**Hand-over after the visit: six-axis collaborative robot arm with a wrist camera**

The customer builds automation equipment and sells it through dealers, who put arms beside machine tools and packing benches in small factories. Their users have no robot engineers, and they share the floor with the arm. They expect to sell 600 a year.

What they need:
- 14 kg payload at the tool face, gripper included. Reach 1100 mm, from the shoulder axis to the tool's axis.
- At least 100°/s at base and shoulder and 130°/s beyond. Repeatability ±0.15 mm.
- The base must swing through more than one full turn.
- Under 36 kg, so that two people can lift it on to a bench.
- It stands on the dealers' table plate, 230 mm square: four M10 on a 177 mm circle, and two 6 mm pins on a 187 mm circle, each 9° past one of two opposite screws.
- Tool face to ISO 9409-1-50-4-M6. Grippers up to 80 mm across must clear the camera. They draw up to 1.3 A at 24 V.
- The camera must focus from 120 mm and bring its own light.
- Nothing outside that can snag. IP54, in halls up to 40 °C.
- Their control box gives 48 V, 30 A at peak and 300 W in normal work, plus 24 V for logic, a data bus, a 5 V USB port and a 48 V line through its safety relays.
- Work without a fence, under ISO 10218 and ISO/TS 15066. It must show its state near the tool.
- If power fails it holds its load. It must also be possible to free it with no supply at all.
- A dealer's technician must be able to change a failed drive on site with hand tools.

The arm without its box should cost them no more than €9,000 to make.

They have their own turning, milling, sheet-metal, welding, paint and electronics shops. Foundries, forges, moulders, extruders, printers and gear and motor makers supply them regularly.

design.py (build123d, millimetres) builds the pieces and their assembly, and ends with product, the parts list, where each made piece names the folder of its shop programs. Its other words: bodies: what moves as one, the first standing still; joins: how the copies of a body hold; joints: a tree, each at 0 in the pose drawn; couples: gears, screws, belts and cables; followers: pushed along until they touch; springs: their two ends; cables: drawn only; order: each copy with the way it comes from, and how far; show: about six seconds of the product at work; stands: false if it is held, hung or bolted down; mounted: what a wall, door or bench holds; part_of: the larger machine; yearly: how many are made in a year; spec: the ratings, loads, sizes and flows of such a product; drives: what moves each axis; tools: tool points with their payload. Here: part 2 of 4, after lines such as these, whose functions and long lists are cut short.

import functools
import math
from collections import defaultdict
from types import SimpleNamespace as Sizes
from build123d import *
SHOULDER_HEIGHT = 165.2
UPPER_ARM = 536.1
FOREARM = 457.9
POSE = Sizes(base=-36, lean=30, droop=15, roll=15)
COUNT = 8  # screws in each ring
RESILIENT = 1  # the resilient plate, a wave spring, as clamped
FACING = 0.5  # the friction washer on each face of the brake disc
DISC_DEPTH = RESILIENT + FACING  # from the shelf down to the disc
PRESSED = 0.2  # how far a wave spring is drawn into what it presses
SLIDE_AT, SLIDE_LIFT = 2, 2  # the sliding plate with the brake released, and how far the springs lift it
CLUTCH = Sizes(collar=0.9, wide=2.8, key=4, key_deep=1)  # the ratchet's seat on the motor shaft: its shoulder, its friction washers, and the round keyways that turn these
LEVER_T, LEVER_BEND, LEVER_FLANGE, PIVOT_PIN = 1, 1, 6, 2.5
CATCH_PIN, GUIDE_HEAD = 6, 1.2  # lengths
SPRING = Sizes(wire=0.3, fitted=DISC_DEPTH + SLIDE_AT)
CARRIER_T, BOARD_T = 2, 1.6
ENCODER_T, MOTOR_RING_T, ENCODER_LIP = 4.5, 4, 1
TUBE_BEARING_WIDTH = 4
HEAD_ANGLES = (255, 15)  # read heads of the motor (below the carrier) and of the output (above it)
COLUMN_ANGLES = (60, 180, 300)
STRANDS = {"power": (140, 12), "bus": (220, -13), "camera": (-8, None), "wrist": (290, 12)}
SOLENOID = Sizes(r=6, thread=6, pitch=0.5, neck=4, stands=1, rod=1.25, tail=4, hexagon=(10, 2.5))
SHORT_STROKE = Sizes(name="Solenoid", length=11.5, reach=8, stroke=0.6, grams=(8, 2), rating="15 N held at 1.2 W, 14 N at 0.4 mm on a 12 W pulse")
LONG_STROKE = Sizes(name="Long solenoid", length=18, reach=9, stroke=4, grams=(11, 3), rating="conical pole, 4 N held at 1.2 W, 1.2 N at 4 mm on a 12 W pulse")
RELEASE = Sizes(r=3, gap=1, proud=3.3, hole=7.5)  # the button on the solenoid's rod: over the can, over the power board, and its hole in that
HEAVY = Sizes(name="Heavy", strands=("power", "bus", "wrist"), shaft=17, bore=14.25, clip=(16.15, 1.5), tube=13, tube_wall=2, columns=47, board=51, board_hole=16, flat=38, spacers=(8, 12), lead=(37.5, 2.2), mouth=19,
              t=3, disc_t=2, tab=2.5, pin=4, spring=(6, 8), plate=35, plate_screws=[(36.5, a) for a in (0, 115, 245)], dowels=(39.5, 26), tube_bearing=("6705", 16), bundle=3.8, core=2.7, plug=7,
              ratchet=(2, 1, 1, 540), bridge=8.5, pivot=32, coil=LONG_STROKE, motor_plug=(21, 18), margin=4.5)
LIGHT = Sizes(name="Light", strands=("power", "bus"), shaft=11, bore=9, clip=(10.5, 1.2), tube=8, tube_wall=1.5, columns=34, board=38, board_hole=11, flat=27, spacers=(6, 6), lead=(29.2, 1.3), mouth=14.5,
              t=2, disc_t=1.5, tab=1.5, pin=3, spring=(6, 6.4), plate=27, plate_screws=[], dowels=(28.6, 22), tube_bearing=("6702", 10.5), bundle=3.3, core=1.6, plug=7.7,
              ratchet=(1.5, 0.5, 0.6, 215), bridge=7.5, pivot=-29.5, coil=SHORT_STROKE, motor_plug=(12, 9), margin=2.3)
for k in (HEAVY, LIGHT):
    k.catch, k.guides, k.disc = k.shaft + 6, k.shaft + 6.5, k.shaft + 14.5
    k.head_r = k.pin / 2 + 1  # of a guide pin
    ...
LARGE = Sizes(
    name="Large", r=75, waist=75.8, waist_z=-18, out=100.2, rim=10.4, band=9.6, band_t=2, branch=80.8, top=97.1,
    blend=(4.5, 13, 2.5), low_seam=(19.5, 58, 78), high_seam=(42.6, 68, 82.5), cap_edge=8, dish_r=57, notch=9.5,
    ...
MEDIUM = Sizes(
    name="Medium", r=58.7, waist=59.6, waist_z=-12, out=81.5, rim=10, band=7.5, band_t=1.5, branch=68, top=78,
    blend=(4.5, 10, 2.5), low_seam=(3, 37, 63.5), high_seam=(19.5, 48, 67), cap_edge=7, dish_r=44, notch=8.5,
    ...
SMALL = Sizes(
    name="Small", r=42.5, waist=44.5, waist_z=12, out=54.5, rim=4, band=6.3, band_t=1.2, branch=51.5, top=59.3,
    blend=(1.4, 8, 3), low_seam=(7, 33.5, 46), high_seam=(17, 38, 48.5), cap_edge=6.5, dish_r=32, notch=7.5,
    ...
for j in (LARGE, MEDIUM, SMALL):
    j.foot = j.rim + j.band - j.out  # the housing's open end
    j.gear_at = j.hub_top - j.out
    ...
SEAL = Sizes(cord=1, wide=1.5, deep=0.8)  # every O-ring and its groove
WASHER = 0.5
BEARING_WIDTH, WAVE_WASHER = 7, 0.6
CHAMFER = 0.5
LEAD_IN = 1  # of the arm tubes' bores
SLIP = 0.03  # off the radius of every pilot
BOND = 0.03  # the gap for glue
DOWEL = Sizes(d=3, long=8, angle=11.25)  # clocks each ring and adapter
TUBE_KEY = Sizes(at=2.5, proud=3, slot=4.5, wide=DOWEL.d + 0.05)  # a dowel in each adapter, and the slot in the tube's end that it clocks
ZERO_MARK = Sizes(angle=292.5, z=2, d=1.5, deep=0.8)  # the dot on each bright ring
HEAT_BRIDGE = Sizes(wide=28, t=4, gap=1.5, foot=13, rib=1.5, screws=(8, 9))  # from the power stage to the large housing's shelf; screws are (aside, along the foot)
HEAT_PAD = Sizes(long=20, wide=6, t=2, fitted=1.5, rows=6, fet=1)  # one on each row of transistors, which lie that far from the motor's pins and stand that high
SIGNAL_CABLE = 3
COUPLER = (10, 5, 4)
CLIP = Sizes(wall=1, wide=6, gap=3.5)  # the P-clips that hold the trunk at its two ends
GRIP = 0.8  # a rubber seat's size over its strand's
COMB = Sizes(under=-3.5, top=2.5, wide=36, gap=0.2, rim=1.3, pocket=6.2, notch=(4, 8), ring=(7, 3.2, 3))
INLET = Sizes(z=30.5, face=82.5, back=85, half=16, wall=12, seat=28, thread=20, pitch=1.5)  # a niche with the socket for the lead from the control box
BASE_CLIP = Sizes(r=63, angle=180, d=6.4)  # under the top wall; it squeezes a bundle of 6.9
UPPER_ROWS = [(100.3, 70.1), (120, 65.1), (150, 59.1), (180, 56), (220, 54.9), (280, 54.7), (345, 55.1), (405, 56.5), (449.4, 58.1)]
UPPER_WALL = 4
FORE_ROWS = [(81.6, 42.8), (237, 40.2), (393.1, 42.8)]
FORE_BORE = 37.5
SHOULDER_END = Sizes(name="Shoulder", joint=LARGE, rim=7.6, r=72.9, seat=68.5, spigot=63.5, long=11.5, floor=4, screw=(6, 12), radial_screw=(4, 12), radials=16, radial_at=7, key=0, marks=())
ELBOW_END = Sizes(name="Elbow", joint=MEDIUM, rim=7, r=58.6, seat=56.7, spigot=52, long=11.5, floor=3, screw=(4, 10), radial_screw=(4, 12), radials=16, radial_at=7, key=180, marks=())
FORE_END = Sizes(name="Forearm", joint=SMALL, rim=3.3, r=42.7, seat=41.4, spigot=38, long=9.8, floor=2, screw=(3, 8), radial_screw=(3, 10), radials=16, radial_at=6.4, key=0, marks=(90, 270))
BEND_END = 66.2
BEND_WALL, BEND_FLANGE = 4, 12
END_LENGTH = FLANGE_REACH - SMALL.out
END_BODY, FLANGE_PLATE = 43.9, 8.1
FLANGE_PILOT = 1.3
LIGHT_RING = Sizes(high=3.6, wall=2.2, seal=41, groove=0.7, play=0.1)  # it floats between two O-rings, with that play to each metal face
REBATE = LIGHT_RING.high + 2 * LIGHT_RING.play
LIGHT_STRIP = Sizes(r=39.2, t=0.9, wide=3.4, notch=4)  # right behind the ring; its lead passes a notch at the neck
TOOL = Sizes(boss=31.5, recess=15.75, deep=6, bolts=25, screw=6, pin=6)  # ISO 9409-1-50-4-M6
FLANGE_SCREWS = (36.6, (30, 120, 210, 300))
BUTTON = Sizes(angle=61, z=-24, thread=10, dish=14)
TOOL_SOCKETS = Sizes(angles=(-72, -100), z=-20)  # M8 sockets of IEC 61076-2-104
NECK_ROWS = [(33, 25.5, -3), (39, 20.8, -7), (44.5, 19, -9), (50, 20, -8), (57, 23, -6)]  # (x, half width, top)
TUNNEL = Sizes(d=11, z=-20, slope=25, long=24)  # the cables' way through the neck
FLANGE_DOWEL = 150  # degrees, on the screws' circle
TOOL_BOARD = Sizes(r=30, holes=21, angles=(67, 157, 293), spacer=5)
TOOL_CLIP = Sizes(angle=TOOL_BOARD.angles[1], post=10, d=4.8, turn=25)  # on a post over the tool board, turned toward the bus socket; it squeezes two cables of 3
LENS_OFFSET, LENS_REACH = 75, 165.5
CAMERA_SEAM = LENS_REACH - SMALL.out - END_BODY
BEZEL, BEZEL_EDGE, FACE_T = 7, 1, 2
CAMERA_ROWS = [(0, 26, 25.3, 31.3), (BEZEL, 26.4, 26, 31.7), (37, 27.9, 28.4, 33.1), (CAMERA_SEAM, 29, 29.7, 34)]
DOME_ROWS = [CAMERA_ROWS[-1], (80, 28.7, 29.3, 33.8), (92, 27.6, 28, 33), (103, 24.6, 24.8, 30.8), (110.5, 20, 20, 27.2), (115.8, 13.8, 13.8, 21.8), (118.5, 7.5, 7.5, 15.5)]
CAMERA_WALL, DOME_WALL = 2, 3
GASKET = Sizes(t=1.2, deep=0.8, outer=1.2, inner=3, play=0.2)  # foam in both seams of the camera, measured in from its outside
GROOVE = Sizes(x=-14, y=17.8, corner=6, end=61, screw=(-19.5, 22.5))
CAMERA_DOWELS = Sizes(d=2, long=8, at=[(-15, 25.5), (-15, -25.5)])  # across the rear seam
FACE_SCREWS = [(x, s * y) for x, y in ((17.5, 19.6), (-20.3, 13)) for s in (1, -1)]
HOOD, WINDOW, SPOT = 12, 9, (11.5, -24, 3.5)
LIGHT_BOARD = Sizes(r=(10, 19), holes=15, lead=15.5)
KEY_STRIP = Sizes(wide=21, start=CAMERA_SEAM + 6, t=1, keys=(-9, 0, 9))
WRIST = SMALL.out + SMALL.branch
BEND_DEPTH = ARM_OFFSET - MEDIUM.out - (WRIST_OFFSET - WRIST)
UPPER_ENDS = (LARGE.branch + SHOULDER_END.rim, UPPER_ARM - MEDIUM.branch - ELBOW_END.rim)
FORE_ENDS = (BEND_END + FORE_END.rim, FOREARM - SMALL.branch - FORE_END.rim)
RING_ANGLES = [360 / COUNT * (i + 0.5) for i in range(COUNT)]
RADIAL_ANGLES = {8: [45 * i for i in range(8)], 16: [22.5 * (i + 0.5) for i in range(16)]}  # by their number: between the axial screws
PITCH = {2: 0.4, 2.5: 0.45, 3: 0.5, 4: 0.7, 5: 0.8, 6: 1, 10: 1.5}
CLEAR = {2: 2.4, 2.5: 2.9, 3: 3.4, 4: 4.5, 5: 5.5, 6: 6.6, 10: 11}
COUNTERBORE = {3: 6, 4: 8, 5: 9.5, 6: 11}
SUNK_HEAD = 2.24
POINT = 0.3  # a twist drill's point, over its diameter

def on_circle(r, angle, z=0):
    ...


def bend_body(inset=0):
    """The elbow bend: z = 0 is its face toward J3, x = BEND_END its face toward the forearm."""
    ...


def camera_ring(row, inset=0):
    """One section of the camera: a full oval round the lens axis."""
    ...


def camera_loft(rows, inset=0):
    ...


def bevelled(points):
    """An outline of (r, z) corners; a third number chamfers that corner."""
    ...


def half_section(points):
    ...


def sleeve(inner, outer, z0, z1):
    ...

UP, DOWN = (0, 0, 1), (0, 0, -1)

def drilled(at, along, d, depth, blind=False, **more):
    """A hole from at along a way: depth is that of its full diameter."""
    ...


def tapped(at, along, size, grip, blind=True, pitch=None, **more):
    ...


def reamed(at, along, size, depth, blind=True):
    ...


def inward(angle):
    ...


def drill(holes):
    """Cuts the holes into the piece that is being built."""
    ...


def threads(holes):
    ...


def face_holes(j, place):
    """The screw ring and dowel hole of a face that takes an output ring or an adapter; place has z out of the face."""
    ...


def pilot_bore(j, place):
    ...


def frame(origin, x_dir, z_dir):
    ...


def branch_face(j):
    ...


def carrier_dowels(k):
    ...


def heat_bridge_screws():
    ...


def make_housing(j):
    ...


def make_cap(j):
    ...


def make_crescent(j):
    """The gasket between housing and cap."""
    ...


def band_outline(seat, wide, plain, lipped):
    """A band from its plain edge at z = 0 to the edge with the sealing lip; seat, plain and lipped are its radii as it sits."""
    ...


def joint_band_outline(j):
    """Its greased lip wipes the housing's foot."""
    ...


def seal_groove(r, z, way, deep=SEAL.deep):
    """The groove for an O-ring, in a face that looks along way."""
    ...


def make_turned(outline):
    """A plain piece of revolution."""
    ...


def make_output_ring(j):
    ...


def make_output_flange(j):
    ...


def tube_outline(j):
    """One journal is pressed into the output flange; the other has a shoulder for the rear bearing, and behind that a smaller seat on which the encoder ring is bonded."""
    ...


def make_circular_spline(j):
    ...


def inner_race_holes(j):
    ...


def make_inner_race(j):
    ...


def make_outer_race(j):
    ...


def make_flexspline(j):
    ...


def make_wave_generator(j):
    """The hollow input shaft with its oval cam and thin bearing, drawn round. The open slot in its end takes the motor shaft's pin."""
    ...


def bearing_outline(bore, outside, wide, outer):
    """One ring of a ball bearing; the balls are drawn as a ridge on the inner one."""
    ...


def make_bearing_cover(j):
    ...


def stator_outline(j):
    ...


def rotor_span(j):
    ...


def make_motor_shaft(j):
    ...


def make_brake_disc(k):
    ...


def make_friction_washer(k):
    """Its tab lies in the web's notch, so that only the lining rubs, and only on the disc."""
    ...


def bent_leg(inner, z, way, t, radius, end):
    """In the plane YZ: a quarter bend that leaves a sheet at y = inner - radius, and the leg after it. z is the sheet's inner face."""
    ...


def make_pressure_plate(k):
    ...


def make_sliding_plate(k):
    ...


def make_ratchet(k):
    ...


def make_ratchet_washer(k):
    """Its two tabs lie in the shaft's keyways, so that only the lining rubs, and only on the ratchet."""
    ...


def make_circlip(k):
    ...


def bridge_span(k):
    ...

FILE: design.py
def lever_arm_sketch(k):
    """One arm, in x and height: the pivot's eye, and a round nose that bears on the sliding plate."""
    top, nose = k.lever_top - LEVER_T - LEVER_BEND, k.nose
    start, end = bridge_span(k)
    with BuildSketch() as arm:
        if k is HEAVY:
            Polygon((start, nose + 1.7), (-3, nose + 1.7), (0, nose + 0.8), (3, nose + 1.7), (k.pivot, nose + 1.7), (k.pivot, k.pivot_at + 2.3), (end, k.pivot_at + 2.3), (end, top), (start, top), align=None)
        else:
            Polygon((k.pivot, k.pivot_at - 2.3), (start + 3, k.pivot_at - 2.3), (start + 6, nose + 1.7), (-3, nose + 1.7), (0, nose + 0.8), (0, top - 1.6), (end + 1, top - 1), (end, top - 1), (end, top), (start, top), (start, top - 0.8), (k.pivot, top - 0.8), align=None)
        with Locations((k.pivot, k.pivot_at)):
            Circle(2.3)
        with Locations((0, nose + 2)):
            Circle(2)
    return arm.sketch


def lever_holes(k):
    return [reamed((k.pivot, side * (k.arms + LEVER_T), k.pivot_at), (0, -side, 0), PIVOT_PIN + 0.05, LEVER_T, blind=False) for side in (1, -1)]


def lever_flange_width(k):
    return 2 * (k.lugs - 1)


def make_lever(k):
    """A flange along the bridge keeps it straight under the solenoid's rod."""
    start, end = bridge_span(k)
    with BuildPart() as lever:
        with BuildSketch(Plane.XZ):
            with Locations((start, k.lever_top - LEVER_T - LEVER_BEND)):
                Circle(LEVER_BEND + LEVER_T)
                Circle(LEVER_BEND, mode=Mode.SUBTRACT)
                Rectangle(10, 10, align=(Align.MAX, Align.MIN), mode=Mode.INTERSECT)
                with Locations((-LEVER_BEND, 0)):
                    Rectangle(LEVER_T, LEVER_FLANGE - LEVER_T - LEVER_BEND, align=Align.MAX)
        extrude(amount=lever_flange_width(k) / 2, both=True)
        with Locations((start, 0, k.lever_top)):
            Box(end - start, 2 * (k.arms - LEVER_BEND), LEVER_T, align=(Align.MIN, Align.CENTER, Align.MAX))
        extrude(Pos(start, 0, 0) * bent_leg(k.arms, k.lever_top - LEVER_T, -1, LEVER_T, LEVER_BEND, k.lever_top - LEVER_T - LEVER_BEND), amount=end - start, dir=(1, 0, 0))
        for y in (k.arms, -k.arms - LEVER_T):
            extrude(Plane.XZ.offset(-y) * lever_arm_sketch(k), amount=LEVER_T, dir=(0, 1, 0))
        drill(lever_holes(k))
    return lever.part


HEAD = Sizes(long=7, wide=9, ears=7.5, ear_t=2, gap=0.4, pegs=3, peg=1.5)


def head_middle(k):
    return k.ring + HEAD.gap + HEAD.long / 2


def carrier_sketch(k):
    """As the laser cuts it, with stock in the bearing's seat."""
    with BuildSketch() as plate:
        Circle(k.disc + 0.8)
        for a in COLUMN_ANGLES:
            with Locations(Rot(0, 0, a) * Pos(k.columns - 10, 0)):
                SlotCenterToCenter(20, 8)
        with Locations((-k.solenoid, 0)):
            Circle(SOLENOID.r + 1.5)
        Circle(k.tube_bearing[1] - 0.25, mode=Mode.SUBTRACT)
        with Locations(*[on_circle(k.columns, a)[:2] for a in COLUMN_ANGLES]):
            Circle(CLEAR[3] / 2, mode=Mode.SUBTRACT)
    return plate.sketch


def carrier_holes(k):
    """Two dowels place the carrier in the housing, and two pegs each read head on the carrier."""
    ears, pegs = [[(Rot(0, 0, a) * Pos(head_middle(k), side * y, CARRIER_T)).position for a in HEAD_ANGLES for side in (1, -1)] for y in (HEAD.ears, HEAD.pegs)]
    return [*(reamed((x, y, CARRIER_T), DOWN, DOWEL.d + 0.05, CARRIER_T, blind=False) for x, y in carrier_dowels(k)), *(drilled(p, DOWN, HEAD.peg + 0.05, CARRIER_T) for p in pegs),
            *(tapped(p, DOWN, 2, CARRIER_T, blind=False) for p in ears), tapped((-k.solenoid, 0, CARRIER_T), DOWN, SOLENOID.thread, CARRIER_T, blind=False, pitch=SOLENOID.pitch)]


def make_carrier(k):
    with BuildPart() as plate:
        extrude(carrier_sketch(k), amount=CARRIER_T)
        Cylinder(k.tube_bearing[1], 3 * CARRIER_T, mode=Mode.SUBTRACT)
        drill(carrier_holes(k))
    return plate.part


def puller_holes(k, thick):
    return [tapped((0, side * (k.ring - 2.5), thick), DOWN, 2, thick, blind=False) for side in (1, -1)]


def make_encoder_ring(k, motor):
    """Bonded with a retaining compound of medium strength, and drawn off again by its two threads. The motor's ring stops with its lip on the shaft's end, the output's on the rear bearing's inner ring."""
    thick = MOTOR_RING_T if motor else ENCODER_T
    if motor:
        bore, lip, stop = k.shaft, k.bore + 0.5, thick - ENCODER_LIP
        inside = [(lip, thick), (lip, stop), (bore, stop), (bore, 0, 0.3)]
    else:
        bore, boss, clear, stop = k.journal, k.journal + 0.9, k.tube_bearing[1] + 0.4, TUBE_BEARING_WIDTH - CARRIER_T - 0.5
        inside = [(bore, thick), (bore, stop, 0.3), (boss, stop), (boss, stop + 0.3), (clear, stop + 0.3), (clear, 0)]
    with BuildPart() as ring:
        revolve(half_section([(k.ring, 0), (k.ring, thick), *inside]), axis=Axis.Z)
        drill(puller_holes(k, thick))
    return ring.part


def make_read_head():
    with BuildPart() as head:
        with BuildSketch():
            SlotCenterToCenter(2 * HEAD.ears, 4.6, rotation=90)
            with Locations((0, HEAD.ears), (0, -HEAD.ears)):
                Circle(CLEAR[2] / 2, mode=Mode.SUBTRACT)
        extrude(amount=HEAD.ear_t)
        Box(HEAD.long, HEAD.wide, ENCODER_T, align=(Align.CENTER, Align.CENTER, Align.MIN))
        with Locations((0, HEAD.pegs), (0, -HEAD.pegs)):
            Cylinder(HEAD.peg / 2, HEAD.peg, align=(Align.CENTER, Align.CENTER, Align.MAX))
    return head.part


def make_solenoid(coil):
    """A socket on its hexagon screws it down from above, until the catch clears the ratchet; a wave spring under the can keeps it there."""
    s, (flats, high) = SOLENOID, SOLENOID.hexagon
    guide, room = s.rod + 0.03, coil.length - 1
    with BuildPart() as can:
        revolve(half_section([(guide, -s.neck), (s.thread / 2, -s.neck), (s.thread / 2, 0), (s.r, 0), (s.r, coil.length), (guide, coil.length), (guide, room), (3.03, room), (3.03, 3), (guide, 3)]), axis=Axis.Z)
        with BuildSketch(Plane.XY.offset(coil.length - high)):
            Circle(s.r + 1)
            RegularPolygon(flats / 2, 6, major_radius=False, mode=Mode.SUBTRACT)
        extrude(amount=high, mode=Mode.SUBTRACT)
    return can.part


def plunger_outline(coil):
    """The rod runs right through the can."""
    s = SOLENOID
    back, end = coil.length - 1 - coil.stroke, coil.length + s.tail
    return [(0, -coil.reach), (s.rod, -coil.reach, 0.8), (s.rod, 3), (3, 3), (3, back), (s.rod, back), (s.rod, end, 0.3), (0, end)]


def release_at(k):
    return k.carrier_at + CARRIER_T + SOLENOID.stands + k.coil.length + RELEASE.gap


def release_outline(k):
    """With the cap off, a finger on this button frees the brake without any supply, for as long as it presses. At full load J2's ratchet bears on the catch with 67 N;
    friction of 0.15 there and at the guide pins, and the springs, make 22 N at the plate, and through the heavy lever (32 : 61) 12 N at the button. The wrist's takes 26 N."""
    top, bore, deep = k.power_at + BOARD_T + RELEASE.proud - release_at(k), SOLENOID.rod + 0.05, SOLENOID.tail - RELEASE.gap - 0.3
    return [(bore, 0), (RELEASE.r, 0, 0.3), (RELEASE.r, top, CHAMFER), (0, top), (0, deep + 2 * POINT * bore), (bore, deep)]


def heat_pad_rows():
    return [HEAVY.lead[0] + side * HEAT_PAD.rows for side in (-1, 1)]


HEAT_RIB_AT = HEAVY.power_at + BOARD_T + HEAT_PAD.fet + HEAT_PAD.fitted


def heat_bridge_section():
    """In y and z: a foot on the shelf, a leg past the boards, and an arm with a rib over each row of transistors; the motor's pins stand between the ribs."""
    b, half = HEAT_BRIDGE, HEAT_PAD.wide / 2
    leg, arm, (inner, outer) = HEAVY.board + b.gap, HEAT_RIB_AT + b.rib, heat_pad_rows()
    return bevelled([(leg, 0), (leg + b.foot, 0), (leg + b.foot, b.t), (leg + b.t, b.t, 1), (leg + b.t, arm + b.t, 2), (inner - half, arm + b.t), (inner - half, HEAT_RIB_AT), (inner + half, HEAT_RIB_AT),
                     (inner + half, arm), (outer - half, arm), (outer - half, HEAT_RIB_AT), (outer + half, HEAT_RIB_AT), (outer + half, arm), (leg, arm, 1)])


def heat_bridge_holes():
    return [drilled((x, y, HEAT_BRIDGE.t), DOWN, CLEAR[3], HEAT_BRIDGE.t) for x, y in heat_bridge_screws()]


def make_heat_bridge():
    """With its pads it leads heat to the casting: the 6.6 W that the power stage loses at rated torque warm it by 35 K."""
    with BuildPart() as bridge:
        with BuildSketch(Plane.YZ):
            Polygon(*heat_bridge_section(), align=None)
        extrude(amount=HEAT_BRIDGE.wide / 2, both=True)
        drill(heat_bridge_holes())
    return bridge.part


def make_heat_pad():
    with BuildPart() as pad:
        Box(HEAT_PAD.long, HEAT_PAD.wide, HEAT_PAD.t, align=(Align.CENTER, Align.CENTER, Align.MAX))
    return pad.part


def joint_board_sketch(k, control):
    """A ring with a flat toward the branch, where the cables pass, and notches for the cap's posts."""
    posts = (MEDIUM if k is HEAVY else SMALL).cap_screws
    with BuildSketch() as board:
        Circle(k.board)
        with Locations((k.flat, 0)):
            Rectangle(40, 120, align=(Align.MIN, Align.CENTER), mode=Mode.SUBTRACT)
        with Locations(*[on_circle(r, a)[:2] for r, a in posts]):
            Circle(4.5, mode=Mode.SUBTRACT)
        Circle(k.board_hole, mode=Mode.SUBTRACT)
        if control:
            with Locations((-k.solenoid + 10, 0)):
                SlotCenterToCenter(20, 2 * SOLENOID.r + 1, mode=Mode.SUBTRACT)
            with Locations((0, k.lead[0] - 4.5 - 2 * (k is HEAVY))):
                RectangleRounded(k.motor_plug[0] + 3, 25, 1.5, align=(Align.CENTER, Align.MIN), mode=Mode.SUBTRACT)  # the motor's plug
        else:
            with Locations((-k.solenoid, 0)):
                Circle(RELEASE.hole / 2, mode=Mode.SUBTRACT)
            with Locations(*[Vector(x, y) - Vector(on_circle(4.6, a)) for x, y, a in map(k.sockets.get, k.micro_fits)]):
                Circle(1.5, mode=Mode.SUBTRACT)  # pegs of the Micro-Fit sockets
        with Locations(*[on_circle(k.columns, a)[:2] for a in COLUMN_ANGLES]):
            Circle(1.6, mode=Mode.SUBTRACT)
    return board.sketch


def make_board(sketch):
    with BuildPart() as board:
        extrude(sketch, amount=BOARD_T)
    return board.part


# ================================================================ arm tubes; each lies along z
def adapter_outline(e):
    j, spigot = e.joint, e.spigot - SLIP
    bore, pilot = j.pilot - 2.5, j.pilot - SLIP
    return [(bore, -2, CHAMFER), (pilot, -2, CHAMFER), (pilot, 0), (j.r, 0, 0.2), (e.r, e.rim), (spigot, e.rim), (spigot, e.rim + e.long, CHAMFER), (bore, e.rim + e.long, CHAMFER)]


def adapter_holes(e):
    j, size, top = e.joint, e.screw[0], e.rim + e.long
    return Sizes(
        top=[drilled(on_circle(j.link_bolts, a, top), DOWN, CLEAR[size], top, counterbore=(COUNTERBORE[size], top - e.floor)) for a in RING_ANGLES],
        under=[reamed(on_circle(j.link_bolts, DOWEL.angle), UP, DOWEL.d + 0.05, min(DOWEL.long / 2, e.rim - 1.5))],
        radial=[*(tapped(on_circle(e.spigot - SLIP, a, e.rim + e.radial_at), inward(a), e.radial_screw[0], e.spigot - j.pilot + 3, blind=False) for a in RADIAL_ANGLES[e.radials]),
                reamed(on_circle(e.spigot - SLIP, e.key, e.rim + TUBE_KEY.at), inward(e.key), DOWEL.d, DOWEL.long - TUBE_KEY.proud)],
        marks=[drilled(on_circle(j.r + 0.1, a, e.rim / 2), inward(a), ZERO_MARK.d, 0.4, blind=True) for a in e.marks])


def make_adapter(e):
    with BuildPart() as adapter:
        revolve(half_section(adapter_outline(e)), axis=Axis.Z)
        add(seal_groove(e.joint.link_seal, 0, -1), mode=Mode.SUBTRACT)
        drill([h for group in vars(adapter_holes(e)).values() for h in group])
    return adapter.part


def tube_holes(ends, levels):
    return [drilled(on_circle(e.seat, a, z + way * e.radial_at), inward(a), CLEAR[e.radial_screw[0]], e.seat - e.spigot + 0.6, countersink=SUNK_HEAD * e.radial_screw[0])
            for e, z, way in zip(ends, levels, (1, -1)) for a in RADIAL_ANGLES[e.radials]]


def key_slots(levels):
    """The slots for the adapters' keys, one in each end of a tube."""
    with BuildPart() as slots:
        with BuildSketch(Plane.YZ):
            with Locations(*[(0, z) for z in levels]):
                SlotOverall(2 * TUBE_KEY.slot, TUBE_KEY.wide, rotation=90)
        extrude(amount=80)
    return slots.part

def upper_curve():
    return Edge.make_spline([(r, 0, z) for z, r in UPPER_ROWS])


def upper_inside():
    """The cored bore: it follows the outside, and thickens toward both spigots."""
    rows = [(UPPER_ROWS[0][0] + 1, SHOULDER_END.spigot - 1.5), *((z, r - UPPER_WALL - (z < 140) * 1.5) for z, r in UPPER_ROWS[1:-1]), (UPPER_ROWS[-1][0] - 1, ELBOW_END.spigot - 1.5)]
    return [(r, z) for z, r in rows]


def tube_end(e, end, band, way):
    """From the band's edge round the end of a tube into its bore, as (r, z)."""
    return [(e.seat, band), (e.seat, end), (e.spigot + LEAD_IN, end), (e.spigot, end + way * LEAD_IN), (e.spigot, band + way)]


def make_upper_arm():
    with BuildPart() as tube:
        with BuildSketch(Plane.XZ):
            with BuildLine():
                outside = Plane.XZ.to_local_coords(upper_curve())
                add(outside)
                Polyline(outside @ 0, *tube_end(SHOULDER_END, UPPER_ENDS[0], UPPER_ROWS[0][0], 1), *upper_inside(), *tube_end(ELBOW_END, UPPER_ENDS[1], UPPER_ROWS[-1][0], -1)[::-1], outside @ 1)
            make_face()
        revolve(axis=Axis.Z)
        drill(tube_holes((SHOULDER_END, ELBOW_END), UPPER_ENDS))
        add(key_slots(UPPER_ENDS), mode=Mode.SUBTRACT)
    return tube.part


def make_forearm():
    (z0, r0), (z1, r1), (z2, r2) = FORE_ROWS
    with BuildPart() as tube:
        with BuildSketch(Plane.XZ):
            with BuildLine():
                ThreePointArc((r0, z0), (r1, z1), (r2, z2))
                Polyline((r0, z0), *tube_end(FORE_END, FORE_ENDS[0], z0, 1), (FORE_BORE, z0 + 1), (FORE_BORE, z2 - 1), *tube_end(FORE_END, FORE_ENDS[1], z2, -1)[::-1], (r2, z2))
            make_face()
        revolve(axis=Axis.Z)
        drill(tube_holes((FORE_END, FORE_END), FORE_ENDS))
        add(key_slots(FORE_ENDS), mode=Mode.SUBTRACT)
    return tube.part


def tube_band_outline(e, wide, r):
    """From the tube's shoulder of radius r to the adapter's rim, where the lip seals."""
    return band_outline(e.seat, wide, r, e.r)


TUBE_BANDS = {
    "Shoulder band": tube_band_outline(SHOULDER_END, UPPER_ROWS[0][0] - UPPER_ENDS[0], UPPER_ROWS[0][1]),
    "Elbow band": tube_band_outline(ELBOW_END, UPPER_ENDS[1] - UPPER_ROWS[-1][0], UPPER_ROWS[-1][1]),
    "Bend band": tube_band_outline(FORE_END, FORE_ROWS[0][0] - FORE_ENDS[0], FORE_ROWS[0][1]),
    "Wrist band": tube_band_outline(FORE_END, FORE_ENDS[1] - FORE_ROWS[-1][0], FORE_ROWS[-1][1])}
BEND_FACES = (Location(), frame((BEND_END, 0, -BEND_DEPTH), (0, 1, 0), (1, 0, 0)))


def bend_room():
    """The cored hollow of the bend, with a flange left at each face."""
    between = Solid.make_box(200, 200, 200, Plane((BEND_END - BEND_FLANGE + 2 - 200, -100, -BEND_FLANGE - 200)))
    mouths = [place * Solid.make_cylinder(j.pilot - 1.5, 20 + deep, Plane((0, 0, -deep))) for j, place, deep in zip((MEDIUM, SMALL), BEND_FACES, (BEND_FLANGE + 3, BEND_FLANGE + 1))]
    return (bend_body(BEND_WALL) & between).fuse(*mouths)


def bend_holes():
    return Sizes(joint=face_holes(MEDIUM, BEND_FACES[0]), forearm=face_holes(SMALL, BEND_FACES[1]))


def make_elbow_bend():
    with BuildPart() as bend:
        add(bend_body())
        add(bend_room(), mode=Mode.SUBTRACT)
        add([pilot_bore(j, place) for j, place in zip((MEDIUM, SMALL), BEND_FACES)], mode=Mode.SUBTRACT)
        drill([h for group in vars(bend_holes()).values() for h in group])
    return bend.part


# ================================================================ end module and camera
END_FACE = Rot(0, 0, 180 / COUNT)  # turned so that a key passes the camera on its way to the radial screws
CAMERA_ON_END = Pos(LENS_OFFSET, 0, SMALL.out - LENS_REACH)
DOME_TOP = DOME_ROWS[-1][0]
TUNNEL_ON_END = Pos(SMALL.pilot, 0, TUNNEL.z) * Rot(0, TUNNEL.slope, 0)


def dome_skin(inset):
    """The camera's rounded rear, or what lies inset under it."""
    rows = [(z - inset * (i / (len(DOME_ROWS) - 1)) ** 2, *(v - inset * (1 - (i / (len(DOME_ROWS) - 1)) ** 4 * 0.7) for v in sizes)) for i, (z, *sizes) in enumerate(DOME_ROWS)]
    return camera_loft(rows)


def strip_zone(play=0):
    with BuildPart() as zone:
        with BuildSketch(Plane.XZ):
            with Locations((0, KEY_STRIP.start + play)):
                RectangleRounded(KEY_STRIP.wide - 2 * play, 70, 7 - play, align=(Align.CENTER, Align.MIN))
        extrude(amount=50, both=True)
    return zone.part


def neck():
    rings = []
    for x, half, top in NECK_ROWS:
        low, knee = -END_BODY - 2, top - half
        arch = Edge.make_three_point_arc((x, half, knee), (x, 0, top), (x, -half, knee))
        rings.append(Wire([arch, *Wire.make_polygon([(x, -half, knee), (x, -half, low), (x, half, low), (x, half, knee)], close=False).edges()]))
    return Solid.make_loft(rings) & Solid.make_box(200, 200, 100, Plane((-100, -100, -END_BODY)))


def end_outside(stock=0):
    """The end body with its neck and the camera's rear, before hollows and holes."""
    with BuildPart() as body:
        with Locations((0, 0, -END_BODY)):
            Cylinder(SMALL.r, END_BODY + stock, rotation=(0, 0, 180), align=(Align.CENTER, Align.CENTER, Align.MIN))
        add(CAMERA_ON_END * (dome_skin(0) - (strip_zone() - dome_skin(KEY_STRIP.t))))
        add(neck())
    return body.part


def end_hollow():
    """What the casting has open toward the tool."""
    posts = [Solid.make_cylinder(4.5, 60, Plane((GROOVE.screw[0] - 0.8, side * (GROOVE.screw[1] + 0.8), CAMERA_SEAM - 1))) for side in (1, -1)]
    posts += [Solid.make_cylinder(3.6, 60, Plane((x, 1.03 * y, CAMERA_SEAM - 1))) for x, y in CAMERA_DOWELS.at]
    return CAMERA_ON_END * dome_skin(DOME_WALL).cut(*posts)


def end_holes():
    r, angles = FLANGE_SCREWS
    in_camera = lambda x, y, z: (CAMERA_ON_END * Pos(x, y, z)).position
    wall, tunnel = SMALL.r - SMALL.pilot + 0.6, Plane(TUNNEL_ON_END)
    return Sizes(
        top=face_holes(SMALL, END_FACE),
        keys=[drilled(in_camera(0, y, DOME_TOP - KEY_STRIP.t), DOWN, 6.1, DOME_WALL + 1) for y in KEY_STRIP.keys],
        under=[*(tapped(on_circle(r, a, -END_BODY), UP, 3, 7.2) for a in angles), *(tapped(in_camera(GROOVE.screw[0], side * GROOVE.screw[1], CAMERA_SEAM), UP, 3, 6) for side in (1, -1)),
               reamed(on_circle(r, FLANGE_DOWEL, -END_BODY), UP, DOWEL.d, DOWEL.long / 2 + 1.5),
               *(reamed(in_camera(x, y, CAMERA_SEAM), UP, CAMERA_DOWELS.d, CAMERA_DOWELS.long / 2 + 0.5) for x, y in CAMERA_DOWELS.at)],
        neck=[drilled(tunnel.from_local_coords((TUNNEL.long, 0, 0)), -tunnel.x_dir, TUNNEL.d, TUNNEL.long + 4)],
        radial=[tapped(on_circle(SMALL.r, a, z), inward(a), BUTTON.thread, wall, blind=False, pitch=1, countersink=BUTTON.dish) for a, z in ((BUTTON.angle, BUTTON.z), *((a, TOOL_SOCKETS.z) for a in TOOL_SOCKETS.angles))])


def make_end_body():
    r = SMALL.pilot
    with BuildPart() as body:
        add(end_outside())
        add(end_hollow(), mode=Mode.SUBTRACT)
        revolve(half_section(sleeve(LIGHT_STRIP.r, SMALL.r + 0.4, -END_BODY - 1, REBATE - END_BODY)), axis=Axis.Z, mode=Mode.SUBTRACT)
        with Locations((LIGHT_STRIP.r + 1, 0, REBATE - END_BODY)):
            Box(12, LIGHT_STRIP.notch, REBATE + 1, align=(Align.MAX, Align.CENTER, Align.MAX), mode=Mode.SUBTRACT)
        add(seal_groove(LIGHT_RING.seal, REBATE - END_BODY, -1, LIGHT_RING.groove), mode=Mode.SUBTRACT)
        revolve(half_section([(0, 1), (r + CHAMFER + 1, 1), (r, -CHAMFER), (r, CHAMFER - END_BODY), (r + CHAMFER + 1, -END_BODY - 1), (0, -END_BODY - 1)]), axis=Axis.Z, mode=Mode.SUBTRACT)
        drill([h for group in vars(end_holes()).values() for h in group])
    return body.part


def make_light_ring():
    """Opal, and lit from inside all the way round. It carries no load: the flange seats on the end body's metal face."""
    inner, low = SMALL.r - LIGHT_RING.wall, LIGHT_RING.play - END_BODY
    top = low + LIGHT_RING.high
    return make_turned([(inner + 0.06, low), (SMALL.r - 0.06, low), (SMALL.r, top), (inner, top)])


def make_light_strip():
    s, low = LIGHT_STRIP, (REBATE - LIGHT_STRIP.wide) / 2 - END_BODY
    with BuildPart() as strip:
        revolve(half_section(sleeve(s.r + BOND, s.r + s.t, low, low + s.wide)), axis=Axis.Z)
        with Locations((s.r, 0, low)):
            Box(6, s.notch, 10, mode=Mode.SUBTRACT)
    return strip.part


def tool_flange_outline():
    face, plate, top, pilot = -END_LENGTH, -END_BODY - FLANGE_PLATE, -END_BODY, SMALL.pilot - SLIP
    edge = [(SMALL.r - 3 + x, plate + 3 + y) for x, y, _ in (on_circle(3, a) for a in (-90, 0))]
    return [(0, face + TOOL.deep), (TOOL.recess, face + TOOL.deep), (TOOL.recess, face, CHAMFER), (TOOL.boss, face, CHAMFER), (TOOL.boss, plate), *edge, (SMALL.r, top), (pilot, top), (pilot, top + FLANGE_PILOT, 0.4), (0, top + FLANGE_PILOT)]


def tool_flange_holes():
    r, angles = FLANGE_SCREWS
    return Sizes(
        face=[*(tapped(on_circle(TOOL.bolts, a, -END_LENGTH), UP, TOOL.screw, 7) for a in (45, 135, 225, 315)), reamed((TOOL.bolts, 0, -END_LENGTH), UP, TOOL.pin, TOOL.deep),
              *(drilled(on_circle(r, a, -END_BODY - FLANGE_PLATE), UP, CLEAR[3], FLANGE_PLATE, counterbore=(7, 3.3)) for a in angles)],
        back=[tapped(on_circle(TOOL_BOARD.holes, a, FLANGE_PILOT - END_BODY), DOWN, 3, 5) for a in TOOL_BOARD.angles] + [reamed(on_circle(r, FLANGE_DOWEL, -END_BODY), DOWN, DOWEL.d + 0.05, DOWEL.long / 2)])


def make_tool_flange():
    with BuildPart() as flange:
        with BuildSketch(Plane.XZ):
            outline = bevelled(tool_flange_outline())
            i = outline.index((SMALL.r, -END_BODY))
            with BuildLine():
                Polyline(*outline[i - 1:], *outline[:i - 1])
                RadiusArc(outline[i - 2], outline[i - 1], -3)
            make_face()
        revolve(axis=Axis.Z)
        add(seal_groove(LIGHT_RING.seal, -END_BODY, 1, LIGHT_RING.groove), mode=Mode.SUBTRACT)
        drill([h for group in vars(tool_flange_holes()).values() for h in group])
    return flange.part


def tool_board_sketch():
    with BuildSketch() as board:
        Circle(TOOL_BOARD.r)
        with Locations(*[on_circle(TOOL_BOARD.holes, a)[:2] for a in TOOL_BOARD.angles]):
            Circle(1.6, mode=Mode.SUBTRACT)
    return board.sketch


def grooves(z0, z1, grown=0):
    """The two corner grooves that let a key reach the camera's screws; they open a little toward the face."""
    out = []
    for side in (1, -1):
        with BuildPart() as groove:
            for z in (z0, z1):
                more = grown + 0.01 * (GROOVE.end - z)
                with BuildSketch(Plane.XY.offset(z)):
                    with Locations((GROOVE.x - 15, side * (GROOVE.y + 15))):
                        RectangleRounded(30 + 2 * more, 30 + 2 * more, GROOVE.corner + more)
            loft(ruled=True)
        out.append(groove.part)
    return out


def camera_outside(keep):
    with BuildPart() as shell:
        add(camera_loft(CAMERA_ROWS))
        split(bisect_by=Plane.XY.offset(BEZEL), keep=keep)
        if keep == Keep.BOTTOM:
            fillet(shell.faces().sort_by(Axis.Z)[0].edges(), BEZEL_EDGE)
        add(grooves(-1, GROOVE.end), mode=Mode.SUBTRACT)
    return shell.part


def camera_room(front, back, wall=CAMERA_WALL):
    slab = Solid.make_box(200, 200, back - front, Plane((-100, -100, front)))
    return (camera_loft(CAMERA_ROWS, wall) & slab).cut(*grooves(-1, CAMERA_SEAM + 1, wall))


def seam_section(rear, inset):
    """The camera's rear seam, or the bezel's with its two corner grooves, laid at z = 0."""
    section = Face(camera_ring(CAMERA_ROWS[-1], inset)) if rear else camera_room(BEZEL, BEZEL + 1, inset).faces().sort_by(Axis.Z)[0]
    return Pos(0, 0, -section.center().Z) * section


def gasket_sketch(rear, play=0):
    """A strip round a seam; the bezel's also closes round the four screws."""
    with BuildSketch() as strip:
        add(seam_section(rear, GASKET.outer - play))
        with BuildSketch(mode=Mode.SUBTRACT):
            add(seam_section(rear, GASKET.inner + play))
            if not rear:
                with Locations(*FACE_SCREWS):
                    Circle(3.6, mode=Mode.SUBTRACT)
        if not rear:
            with Locations(*FACE_SCREWS):
                Circle(1.2, mode=Mode.SUBTRACT)
    return strip.sketch


def gasket_groove(rear):
    """The rim that is left outside it takes the screws' force."""
    room = gasket_sketch(True, GASKET.play).face() if rear else seam_section(False, GASKET.outer - GASKET.play)
    return Pos(0, 0, (CAMERA_SEAM if rear else BEZEL) - GASKET.deep) * Solid.extrude(room, (0, 0, 2))


def make_gasket(rear):
    with BuildPart() as gasket:
        extrude(gasket_sketch(rear), amount=GASKET.t, dir=UP)
    return gasket.part


def make_camera_body():
    floor = BEZEL + 2.5
    with BuildPart() as body:
        add(camera_outside(Keep.TOP))
        add(gasket_groove(True), mode=Mode.SUBTRACT)
        with BuildPart(mode=Mode.SUBTRACT):
            add(camera_room(floor, CAMERA_SEAM + 1))
            with Locations(*[(x, y, floor) for x, y in FACE_SCREWS]):
                Cylinder(2.6, 6, mode=Mode.SUBTRACT)  # bosses for the bezel's screws
        with Locations(*[(x, y, floor) for x, y in FACE_SCREWS]):
            Cylinder(0.85, 8, mode=Mode.SUBTRACT)
        with Locations((0, 0, floor)):
            Cylinder(8.5, 6, mode=Mode.SUBTRACT)
        with Locations((0, LIGHT_BOARD.holes, floor), (0, -LIGHT_BOARD.holes, floor)):
            Cylinder(CLEAR[2] / 2, 6, mode=Mode.SUBTRACT)
        with Locations((LIGHT_BOARD.lead, 0, floor)):
            Box(6, 8, 6, mode=Mode.SUBTRACT)
        with Locations(*[(GROOVE.screw[0], side * GROOVE.screw[1], GROOVE.end + 3) for side in (1, -1)]):
            Cylinder(CLEAR[3] / 2, 8, mode=Mode.SUBTRACT)
        with Locations(*[(x, y, CAMERA_SEAM) for x, y in CAMERA_DOWELS.at]):
            Cylinder(CAMERA_DOWELS.d / 2 + 0.02, CAMERA_DOWELS.long + 0.4, mode=Mode.SUBTRACT)
    return body.part


def face_recess():
    return Solid.extrude(camera_room(-1, 1, 1.5).faces().sort_by(Axis.Z)[0], (0, 0, FACE_T))


def make_bezel():
    with BuildPart() as bezel:
        add(camera_outside(Keep.BOTTOM))
        add([face_recess(), gasket_groove(False)], mode=Mode.SUBTRACT)
        with BuildPart(mode=Mode.SUBTRACT):
            add(camera_room(FACE_T + 2, BEZEL + 1))
            with Locations(*[(x, y, BEZEL) for x, y in FACE_SCREWS]):
                Cone(3.5, 3.3, 8, mode=Mode.SUBTRACT)
        Cylinder(LIGHT_BOARD.r[1] + 0.5, 2 * BEZEL + 2, mode=Mode.SUBTRACT)
        with Locations(*[(x, y, BEZEL) for x, y in FACE_SCREWS]):
            Cone(1.15, 1.45, 2 * BEZEL, mode=Mode.SUBTRACT)
    return bezel.part


def face_sketch():
    """The opal plate that spreads the camera's light."""
    with BuildSketch() as face:
        add(camera_room(-1, 1, 1.8).faces().sort_by(Axis.Z)[0])
        with Locations(*[(x + 0.06 * x, y + 0.06 * y) for x, y in FACE_SCREWS]):
            Circle(3.9, mode=Mode.SUBTRACT)
        Circle(HOOD + 0.05, mode=Mode.SUBTRACT)
        with Locations(SPOT[:2]):
            Circle(SPOT[2] + 0.05, mode=Mode.SUBTRACT)
    return face.sketch


def make_camera_face():
    with BuildPart() as face:
        extrude(face_sketch(), amount=FACE_T, dir=UP)
    return face.part


HOOD_OUTLINE = [(WINDOW, 0), (HOOD, 0), (HOOD, 3, 0.3), (WINDOW + 1.05, 3, 0.3), (WINDOW + 1.05, 1), (WINDOW, 1)]


def light_board_sketch():
    with BuildSketch() as board:
        Circle(LIGHT_BOARD.r[1])
        Circle(LIGHT_BOARD.r[0], mode=Mode.SUBTRACT)
        with Locations((0, LIGHT_BOARD.holes), (0, -LIGHT_BOARD.holes)):
            Circle(1.1, mode=Mode.SUBTRACT)
    return board.sketch


def make_key_strip():
    with BuildPart() as strip:
        add(dome_skin(0) & strip_zone(0.2))
        add(dome_skin(KEY_STRIP.t), mode=Mode.SUBTRACT)
    return strip.part


CAMERA_UNIT_HOLES = [tapped((0, side * LIGHT_BOARD.holes, 0), UP, 2, 4) for side in (1, -1)]


def make_camera_unit():
    with BuildPart() as unit:
        Box(22, 36, 22, align=(Align.CENTER, Align.CENTER, Align.MIN))
        Cylinder(8, 6.5, align=(Align.CENTER, Align.CENTER, Align.MAX))
        drill(CAMERA_UNIT_HOLES)
    return unit.part


# ================================================================ standard parts
SOCKET_HEADS = {2: (3.8, 1.5), 2.5: (4.5, 2), 3: (5.5, 2.5), 4: (7, 3), 5: (8.5, 4), 6: (10, 5), 10: (16, 8)}
BUTTON_HEADS = {3: (5.7, 1.65), 4: (7.6, 2.2), 6: (10.5, 3.3)}


def make_screw(standard, d, length):
    r, tip = d / 2, [(0, -length), (d / 2, -length, 0.1 * d)]
    if standard == "ISO4762":
        head, top = [(r, 0), (SOCKET_HEADS[d][0] / 2, 0), (SOCKET_HEADS[d][0] / 2, d, 0.09 * d)], d
    elif standard == "ISO7380":
        wide, top = BUTTON_HEADS[d]
        head = [(r, 0), (wide / 2, 0), (wide / 2, 0.15 * top), (0.45 * wide, 0.4 * top), (0.22 * wide, top)]
    elif standard == "ISO10642":
        head, top = [(r, r - SUNK_HEAD * r), (SUNK_HEAD * r, 0)], 0
    else:
        head, top, tip = [(r, 0), (2.1, 0), (2.1, 1), (1.4, 1.83)], 1.83, [(0, -length), (0.2, -length), (r, 1.8 - length)]
    with BuildPart() as screw:
        revolve(half_section([*tip, *head, (0, top)]), axis=Axis.Z)
        with BuildSketch(Plane.XY.offset(top)):
            RegularPolygon(d * (0.4 if standard == "ISO4762" else 0.3), 6, major_radius=False)
        extrude(amount=-0.45 * d, mode=Mode.SUBTRACT)
    return screw.part


def guide_outline(k):
    """A shoulder screw with a low head; z = 0 is the shoulder's end."""
    r, top = k.pin / 2, DISC_DEPTH + k.nose + SLIDE_LIFT
    return [(0, -k.disc_t), (r - 0.5, -k.disc_t), (r - 0.5, 0), (r, 0), (r, top), (k.head_r, top), (k.head_r, top + GUIDE_HEAD, 0.2), (0, top + GUIDE_HEAD)]


def clip_eye(d):
    """The middle of a P-clip's loop, from its screw."""
    return -(CLIP.gap + CLIP.wall + d / 2), CLIP.wall + d / 2


def make_p_clip(d):
    x, z = clip_eye(d)
    with BuildPart() as clip:
        with BuildSketch(Plane.XZ):
            with Locations((CLIP.wide / 2, 0)):
                Rectangle(CLIP.wide / 2 - x, 2 * CLIP.wall, align=(Align.MAX, Align.MIN))
            with Locations((x, z + 0.05)):
                Circle(d / 2 + CLIP.wall)
                Circle(d / 2, mode=Mode.SUBTRACT)
        extrude(amount=CLIP.wide / 2, both=True)
        Cylinder(1.6, 6 * CLIP.wall, mode=Mode.SUBTRACT)
    return clip.part


def edge_drop(k, strand):
    """How a strand leaves the power board: (its heading, offset to the side, where its plug starts, where it has turned down past the edge, diameter)."""
    if strand == "camera":
        angle, y, edge, plug, d = STRANDS[strand][0], 0, k.mouth + COUPLER[0], 0, SIGNAL_CABLE
    elif strand == "bus":
        angle, y, edge, plug, d = 0, STRANDS[strand][1], k.flat - 4, 3, SIGNAL_CABLE
    else:
        angle, y, edge, plug, d = 0, STRANDS["power"][1] + k.core / 2 * (1 if strand == "plus" else -1), k.flat - 4, k.plug, k.core
    return angle, y, edge, max(edge + plug + 3 * d, k.flat + 2.4 * d), d


def comb_seat(k, strand):
    """Where a strand passes the control board; the camera's keeps clear of the small cap's post."""
    angle, y, _, x, d = edge_drop(k, strand)
    return *tuple((Rot(0, 0, angle) * Pos(x, y - 1.7 * (strand == "camera" and k is LIGHT))).position)[:2], d


def comb_ring_outline():
    d, bore, long = COMB.ring
    return sleeve(bore / 2, d / 2, 0, long)


def make_cable_comb(k):
    """Hard rubber, 85 Shore A: its tight seats grip the strands that come twisting from the next joint, short of their plugs. The origin is the top of its post;
    it is screwed down by its ring, and the control board's flat keeps it from turning."""
    seats = {strand: comb_seat(k, strand) for strand in ("plus", "minus", "bus", "camera")}
    reach = max(math.hypot(x, y) + d / 2 for x, y, d in seats.values()) + COMB.rim
    with BuildPart() as comb:
        with BuildSketch(Plane((-k.columns, 0, COMB.under))):
            with Locations((k.flat + COMB.gap, 0)):
                RectangleRounded(30, COMB.wide, 1, align=(Align.MIN, Align.CENTER))
            Circle(reach, mode=Mode.INTERSECT)
            with BuildSketch(mode=Mode.SUBTRACT):
                with Locations((seats["plus"][0], STRANDS["power"][1])):
                    SlotCenterToCenter(k.core, round(GRIP * k.core, 1), rotation=90)
                    Rectangle(10, k.core / 2, align=(Align.MIN, Align.CENTER))
                for x, y, d in (seats["bus"], seats["camera"]):
                    with Locations((x, y)):
                        Circle(GRIP * d / 2)
                        Rectangle(10, d / 3, align=(Align.MIN, Align.CENTER))
                with Locations((k.flat, k.plugs["output head"][1])):
                    RectangleRounded(2 * COMB.notch[0], COMB.notch[1], 1)  # the read head's plug and lead
        extrude(amount=COMB.top - COMB.under)
        Cylinder(COMB.pocket / 2, -COMB.under, align=(Align.CENTER, Align.CENTER, Align.MAX), mode=Mode.SUBTRACT)
        Cylinder(COMB.ring[0] / 2, COMB.top, align=(Align.CENTER, Align.CENTER, Align.MIN), mode=Mode.SUBTRACT)
    return comb.part


def tube_strands(j):
    """Where each cable runs down the centre tube, as (angle, radius, offset to the side, diameter): a bend of three diameters from its plug."""
    (strand, kit), k = j.pair, j.kit
    r = min(k.bundle, k.mouth - kit.plug - 3 * kit.core)
    return {"plus": (STRANDS[strand][0], r, kit.core / 2, kit.core), "minus": (STRANDS[strand][0], r, -kit.core / 2, kit.core),
            **{name: (STRANDS[name][0], k.bundle + 0.7 * (k is HEAVY), 0, SIGNAL_CABLE) for name in ("bus", "camera")}}


def make_grommet(j):
    """Snapped into the control board, it grips the trunk cables and keeps their twist from the plugs; slits let them in with their plugs on."""
    r, lip = j.kit.board_hole, 0.45
    with BuildPart() as grommet:
        revolve(half_section([(0, -lip), (r + 0.6, -lip), (r + 0.6, 0), (r + 0.1, 0), (r + 0.1, BOARD_T), (r + 0.6, BOARD_T), (r + 0.6, BOARD_T + 1), (0, BOARD_T + 1)]), axis=Axis.Z)
        with BuildSketch():
            for name, (angle, radius, side, d) in tube_strands(j).items():
                with Locations(Rot(0, 0, angle) * Pos(radius, side)):
                    Circle(round(GRIP * d, 1) / 2)
                    if name == "minus":
                        Rectangle(round(GRIP * d, 1), d, align=(Align.CENTER, Align.MIN))  # the pair shares a seat
                    else:
                        Rectangle(r, 0.3, align=(Align.MIN, Align.CENTER))
        extrude(amount=5, both=True, mode=Mode.SUBTRACT)
    return grommet.part


def make_coupler():
    with BuildPart() as coupler:
        Box(*COUPLER, align=(Align.MIN, Align.CENTER, Align.MIN))
    return coupler.part


def spacer_thread(length):
    return min(length - 1, 8)


def make_spacer(length, stud):
    with BuildPart() as spacer:
        with BuildSketch():
            RegularPolygon(2.5, 6, major_radius=False)
        extrude(amount=length)
        Cylinder(1.5, stud, align=(Align.CENTER, Align.CENTER, Align.MAX))
        with Locations((0, 0, length)):
            Cylinder(1.5, spacer_thread(length), align=(Align.CENTER, Align.CENTER, Align.MAX), mode=Mode.SUBTRACT)
    return spacer.part


def dowel_outline(d, length):
    return [(0, 0), (d / 2, 0, 0.1 * d), (d / 2, length, 0.1 * d), (0, length)]


def make_o_ring(r):
    with BuildPart() as ring:
        Torus(r, SEAL.cord / 2)
    return ring.part


def panel_outline(face):
    """A round part that screws into a dished hole of the end body; face is its outline inside the bezel."""
    r = BUTTON.thread / 2
    return [(0, -14), (r - 1, -14), (r - 1, -11), (r, -11), (r, -2), (r + 0.9, -1.1), (r + 0.4, -0.7), *face]


BUTTON_OUTLINE = panel_outline([(4.4, -0.7), (4.4, -1.2), (4.1, -1.2), (3.8, -0.4), (0, -0.2)])
TOOL_SOCKET_OUTLINE = panel_outline([(4, -0.7), (4, -7), (2.7, -7), (2.7, -1.5), (0, -1.5)])
INLET_OUTLINE = [(0, -16), (INLET.thread / 2, -16, 1), (INLET.thread / 2, 0), (13.5, 0), (13.5, 2.5, CHAMFER), (8.5, 2.5, CHAMFER), (8.5, -8), (0, -8)]


# ================================================================ where the links stand
BASE = Rot(0, 0, POSE.base)
J1 = Pos(0, 0, SHOULDER_HEIGHT)
J2 = J1 * branch_face(LARGE) * Pos(0, 0, LARGE.out) * Rot(0, 0, 90 + POSE.lean)
J3 = J2 * Pos(UPPER_ARM, 0, 0) * Rot(0, 0, 180)
BEND = J3 * Pos(0, 0, -MEDIUM.out) * Rot(0, 0, 90 - POSE.lean - POSE.droop)
J4 = BEND * Pos(FOREARM, 0, -BEND_DEPTH) * Rot(0, 180, 0)
J5 = J4 * Rot(0, 0, -POSE.droop) * frame((0, 0, -WRIST), (0, 0, 1), (1, 0, 0))
J6 = J5 * frame((0, 0, -WRIST), (0, 0, 1), (0, -1, 0))
END = J6 * Pos(0, 0, -SMALL.out) * Rot(0, 0, 180 + POSE.roll)
CAMERA = END * CAMERA_ON_END

# ================================================================ the list of pieces
pieces, makers, places, bodies = {}, {}, defaultdict(list), defaultdict(list)
joins, brake_joints, followers, springs, cables = [], [], [], [], []
CASTING, BAR, SHEET, HARD_SHEET = "aluminium A356", "aluminium 6061-T6", "structural steel S355", "wear steel 450 HB"
DARK, PALE, SILVER = "#595755 paint", "#d6d6d6 paint", "#a8a8a8 paint"


def made(name, material, finish, maker, *sizes, **more):
    pieces[name] = {"folder": name.lower().replace(" ", "_"), "material": material, "finish": finish, **more}
    makers[name] = functools.partial(maker, *sizes)


def bought(name, what, maker, *sizes, **more):
    pieces[name] = {"bought": what, **more}
    makers[name] = functools.partial(maker, *sizes)
    return name

def male(d, start, end, pitch=None):
    return {"male": True, "d": d, "pitch": pitch or PITCH[d], "from": [0, 0, start], "to": [0, 0, end]}


def screw(standard, d, length, **more):
    kind = {"ISO4762": "Cap screw M", "ISO7380": "Button screw M", "ISO10642": "Sunk screw M", "TAPPING": "Tapping screw "}[standard]
    return bought(f"{kind}{d}x{length}", f"{standard} {'' if standard == 'TAPPING' else 'M'}{d}x{length}", make_screw, standard, d, length, **more)


def spacer(length, stud=7):
    tapping = {"male": False, "d": 3, "pitch": 0.5, "from": [0, 0, length], "to": [0, 0, length - spacer_thread(length)]}
    return bought(f"Spacer M3x{length}", f"hexagon spacer M3 x {length}, male and female", make_spacer, length, stud, material="brass C360", finish="nickel", threads=[male(3, 0, -stud), tapping])


def o_ring(r):
    return bought(f"O-ring {2 * r - SEAL.cord:g}", f"ORING {2 * r - SEAL.cord:g}x{SEAL.cord}", make_o_ring, r, material="rubber NBR")


def pin(d, length):
    return bought(f"Pin {d}x{length:g}", f"ISO2338 {d}x{length:g}", make_turned, dowel_outline(d, length))


def hard_pin(d, length):
    return bought(f"Hardened pin {d}x{length}", f"hardened dowel pin ISO 8734, {d} m6 x {length}", make_turned, dowel_outline(d, length), material="bearing steel 100Cr6", finish="steel")


GEAR_GRAMS = {32: (275, 930, 1130, 205, 560), 25: (140, 420, 490, 125, 265), 17: (60, 185, 265, 68, 130)}
# Rated N m, N m per ampere, grams of stator and rotor. At its joint's top speed each winding makes 41 to 42 V between two leads.
MOTORS = {32: (3, 0.14, 900, 260), 25: (1.65, 0.115, 400, 115), 17: (0.6, 0.115, 185, 40)}
GEAR_AVERAGE = {32: 281, 25: 140, 17: 51}  # N m that the high-torque gears may carry on average; each drive's rated torque stays under it
EFFICIENCY = 0.75  # of a strain wave gear
for j in (LARGE, MEDIUM, SMALL):
    n = j.name
    made(f"{n} housing", CASTING, DARK, make_housing, j)
    made(f"{n} cap", "PC-ABS", "#504e4c plastic", make_cap, j)
    made(f"{n} crescent", "silicone", "#d4d4d4 rubber", make_crescent, j)
    made(f"{n} band", "rubber NBR", "#262626 rubber", make_turned, joint_band_outline(j))
    made(f"{n} output ring", BAR, "polished aluminium", make_output_ring, j)
    made(f"{n} output flange", BAR, "aluminium", make_output_flange, j)
    made(f"{n} centre tube", BAR, "aluminium", make_turned, tube_outline(j))
    made(f"{n} bearing cover", BAR, "aluminium", make_bearing_cover, j)
    made(f"{n} motor shaft", "aluminium 7075-T6", "aluminium", make_motor_shaft, j)
    gear = f"strain wave reducer, hollow high-torque hat type, size {j.gear}, {j.ratio}:1, {GEAR_AVERAGE[j.gear]} Nm average, with crossed roller output bearing"
    for part, maker, grams in zip(("circular spline", "output bearing inner ring", "output bearing outer ring", "flexspline", "wave generator"),
                                  (make_circular_spline, make_inner_race, make_outer_race, make_flexspline, make_wave_generator), GEAR_GRAMS[j.gear]):
        bought(f"{n} {part}", gear, maker, j, material="alloy steel 42CrMo4", finish="steel", grams=grams, **({"threads": threads(inner_race_holes(j))} if maker is make_inner_race else {}))
    torque, constant, stator_grams, rotor_grams = MOTORS[j.gear]
    motor = f"frameless servo motor {2 * j.stator:g} mm, 48 V, {torque} Nm, {constant} Nm/A, with thermistor"
    bought(f"{n} stator", motor, make_turned, stator_outline(j), material="copper", finish="copper", grams=stator_grams)
    bought(f"{n} rotor", motor, make_turned, sleeve(*j.rotor, *rotor_span(j)), material="steel", finish="blackened steel", grams=rotor_grams)
    bearing = f"BEARING {j.bearing[0]}" if j is SMALL else f"sealed ball bearing {j.bearing[0]}, {2 * j.wave[1]:g} x {2 * j.bearing[1]:g} x {BEARING_WIDTH}"
    for part, outer in (("inner", False), ("outer", True)):
        bought(f"{n} shaft bearing {part} ring", bearing, make_turned, bearing_outline(j.wave[1], j.bearing[1], BEARING_WIDTH, outer), material="bearing steel 100Cr6", finish="steel")
    bought(f"{n} wave washer", f"wave spring washer for a {2 * j.bearing[1]:g} mm bearing, free height 2", make_turned, sleeve(j.bearing[1] - 2.6, j.bearing[1] - 0.2, 0, WAVE_WASHER), material="spring steel", finish="blackened steel", flexible=True)
    # With linings of friction 0.3 the brake slips at 4.2, 2.5 and 1 N m: three times what the full load gives back through the gear, and less than the gear bears. The waves are drawn flat
    inner, outer = j.kit.guides + 3.5, j.kit.disc
    bought(f"{n} resilient plate", f"wave spring washer {2 * inner:g} x {2 * outer:g}, free height 1.8, {j.brake_force} N at {RESILIENT} mm", make_turned, sleeve(inner, outer, 0, RESILIENT + PRESSED), material="spring steel", finish="blackened steel", flexible=True)
    bought(f"{n} grommet", f"slit cable grommet {2 * j.kit.board_hole}, for two cores of {j.pair[1].core} and two cables of {SIGNAL_CABLE}", make_grommet, j, material="rubber NBR", finish="#262626 rubber")

for k in (HEAVY, LIGHT):
    n = k.name
    made(f"{n} brake disc", HARD_SHEET, "blackened steel", make_brake_disc, k)
    made(f"{n} pressure plate", SHEET, "zinc steel", make_pressure_plate, k)
    made(f"{n} sliding plate", HARD_SHEET, "blackened steel", make_sliding_plate, k)
    made(f"{n} brake lever", SHEET, "zinc steel", make_lever, k)
    made(f"{n} ratchet", "steel C45", "blackened steel", make_ratchet, k)
    made(f"{n} release button", BAR, "#c0281e paint", make_turned, release_outline(k))
    made(f"{n} cable comb", "rubber NBR", "#262626 rubber", make_cable_comb, k)
    made(f"{n} carrier", "aluminium 5052-H32", "aluminium", make_carrier, k)
    made(f"{n} control board", "FR4", "green", lambda k: make_board(joint_board_sketch(k, True)), k)
    made(f"{n} power board", "FR4", "green", lambda k: make_board(joint_board_sketch(k, False)), k)
    made(f"{n} brake spring", "spring steel", "steel", make_turned, sleeve(k.spring_d / 2 - SPRING.wire, k.spring_d / 2, 0, SPRING.fitted))
    bought(f"{n} guide pin", f"low-head shoulder screw {k.pin} x {DISC_DEPTH + k.nose + SLIDE_LIFT}, M{k.pin - 1}, 12.9", make_turned, guide_outline(k), material="alloy steel 42CrMo4", finish="steel", threads=[male(k.pin - 1, 0, -k.disc_t)])
    bought(f"{n} friction washer", f"steel-backed dry friction washer with tab, {2 * k.guides + 7:g} x {2 * k.disc:g} x {FACING}", make_friction_washer, k, material="steel", finish="#5a4632 plastic")
    # The ratchet slips on its shaft at 6 N m (the wrist's at 1.6), half as much again as the disc at least. Only its own 7 g strike the catch; the disc is then dragged up to speed. The cone is drawn flat
    bought(f"{n} ratchet washer", f"steel-backed dry friction washer with two inner tabs, {2 * k.shaft} x {2 * (k.shaft + CLUTCH.wide):g} x {k.lining}", make_ratchet_washer, k, material="steel", finish="#5a4632 plastic")
    bought(f"{n} ratchet spring", f"disc spring {2 * k.shaft + 0.3:g} x {2 * (k.shaft + CLUTCH.wide):g}, free height {k.cone + 0.5:g}, {k.clamp} N at {k.cone} mm", make_turned, sleeve(k.shaft + 0.15, k.shaft + CLUTCH.wide, -PRESSED, k.cone),
           material="spring steel", finish="blackened steel", flexible=True)
    name, outside = k.tube_bearing
    for part, outer in (("inner", False), ("outer", True)):
        bought(f"{n} tube bearing {part} ring", f"sealed ball bearing {name}, {2 * k.journal:g} x {2 * outside:g} x {TUBE_BEARING_WIDTH}", make_turned, bearing_outline(k.journal, outside, TUBE_BEARING_WIDTH, outer), material="bearing steel 100Cr6", finish="steel")
    bought(f"{n} pivot pin", f"ground steel rod DIN 175, {PIVOT_PIN} x {k.axle:g}", make_turned, dowel_outline(PIVOT_PIN, k.axle), material="steel", finish="steel")
    bought(f"{n} circlip", f"circlip DIN 471, {2 * k.shaft} x {k.clip[1]}", make_circlip, k, material="spring steel", finish="blackened steel", flexible=True)
    bought(f"{n} motor encoder ring", f"magnetic encoder ring, incremental, ground bore {2 * k.shaft} H6 x {2 * k.ring}", make_encoder_ring, k, True, material="stainless steel 430", finish="blackened steel")
    bought(f"{n} output encoder ring", f"magnetic encoder ring, absolute, ground bore {2 * k.journal:g} H6 x {2 * k.ring}", make_encoder_ring, k, False, material="stainless steel 430", finish="blackened steel")

# Through the heavy lever the springs ask 0.6 N of the long solenoid as it starts, and 1.1 N held, over 3.8 mm.
for coil in (SHORT_STROKE, LONG_STROKE):
    what = f"tubular push solenoid 48 V with a through rod, {coil.rating}"
    bought(coil.name, what, make_solenoid, coil, material="steel", finish="zinc steel", grams=coil.grams[0], threads=[male(SOLENOID.thread, 0, -SOLENOID.neck, SOLENOID.pitch)])
    bought(f"{coil.name} rod", what, make_turned, plunger_outline(coil), material="steel", finish="steel", grams=coil.grams[1])
bought("Setting spring", f"crest-to-crest wave spring 6.4 x 11, free height 2.5, 60 N at {SOLENOID.stands} mm", make_turned, sleeve(3.2, 5.5, 0, SOLENOID.stands + PRESSED), material="spring steel", finish="blackened steel", flexible=True)
made("Heat bridge", "aluminium 6063-T6", "aluminium", make_heat_bridge)
bought("Thermal pad", f"thermal gap pad 6 W/mK, self-adhesive, {HEAT_PAD.long} x {HEAT_PAD.wide} x {HEAT_PAD.t}", make_heat_pad, material="silicone", finish="#8a90a8 rubber")
for d in (TOOL_CLIP.d, BASE_CLIP.d):
    bought(f"P-clip {d}", f"nylon P-clip cable clamp {d} mm for an M3 screw", make_p_clip, d, material="PA6", finish="white plastic", grams=0.3)
bought("Comb ring", "round distance sleeve {} x {} x {}".format(*COMB.ring), make_turned, comb_ring_outline(), material="brass C360", finish="brass")
bought("Sealing washer", "NYLON M3", make_turned, sleeve(1.6, 3.5, 0, WASHER), finish="black plastic")
bought("Camera coupler", "in-line USB connector 5 V, latching, with adhesive foot", make_coupler, material="PBT-GF30", finish="black plastic", grams=0.5)
bought("Read head", "magnetic encoder read head 3.3 V 0.1 W", make_read_head, material="PBT-GF30", finish="black plastic", grams=1.5)
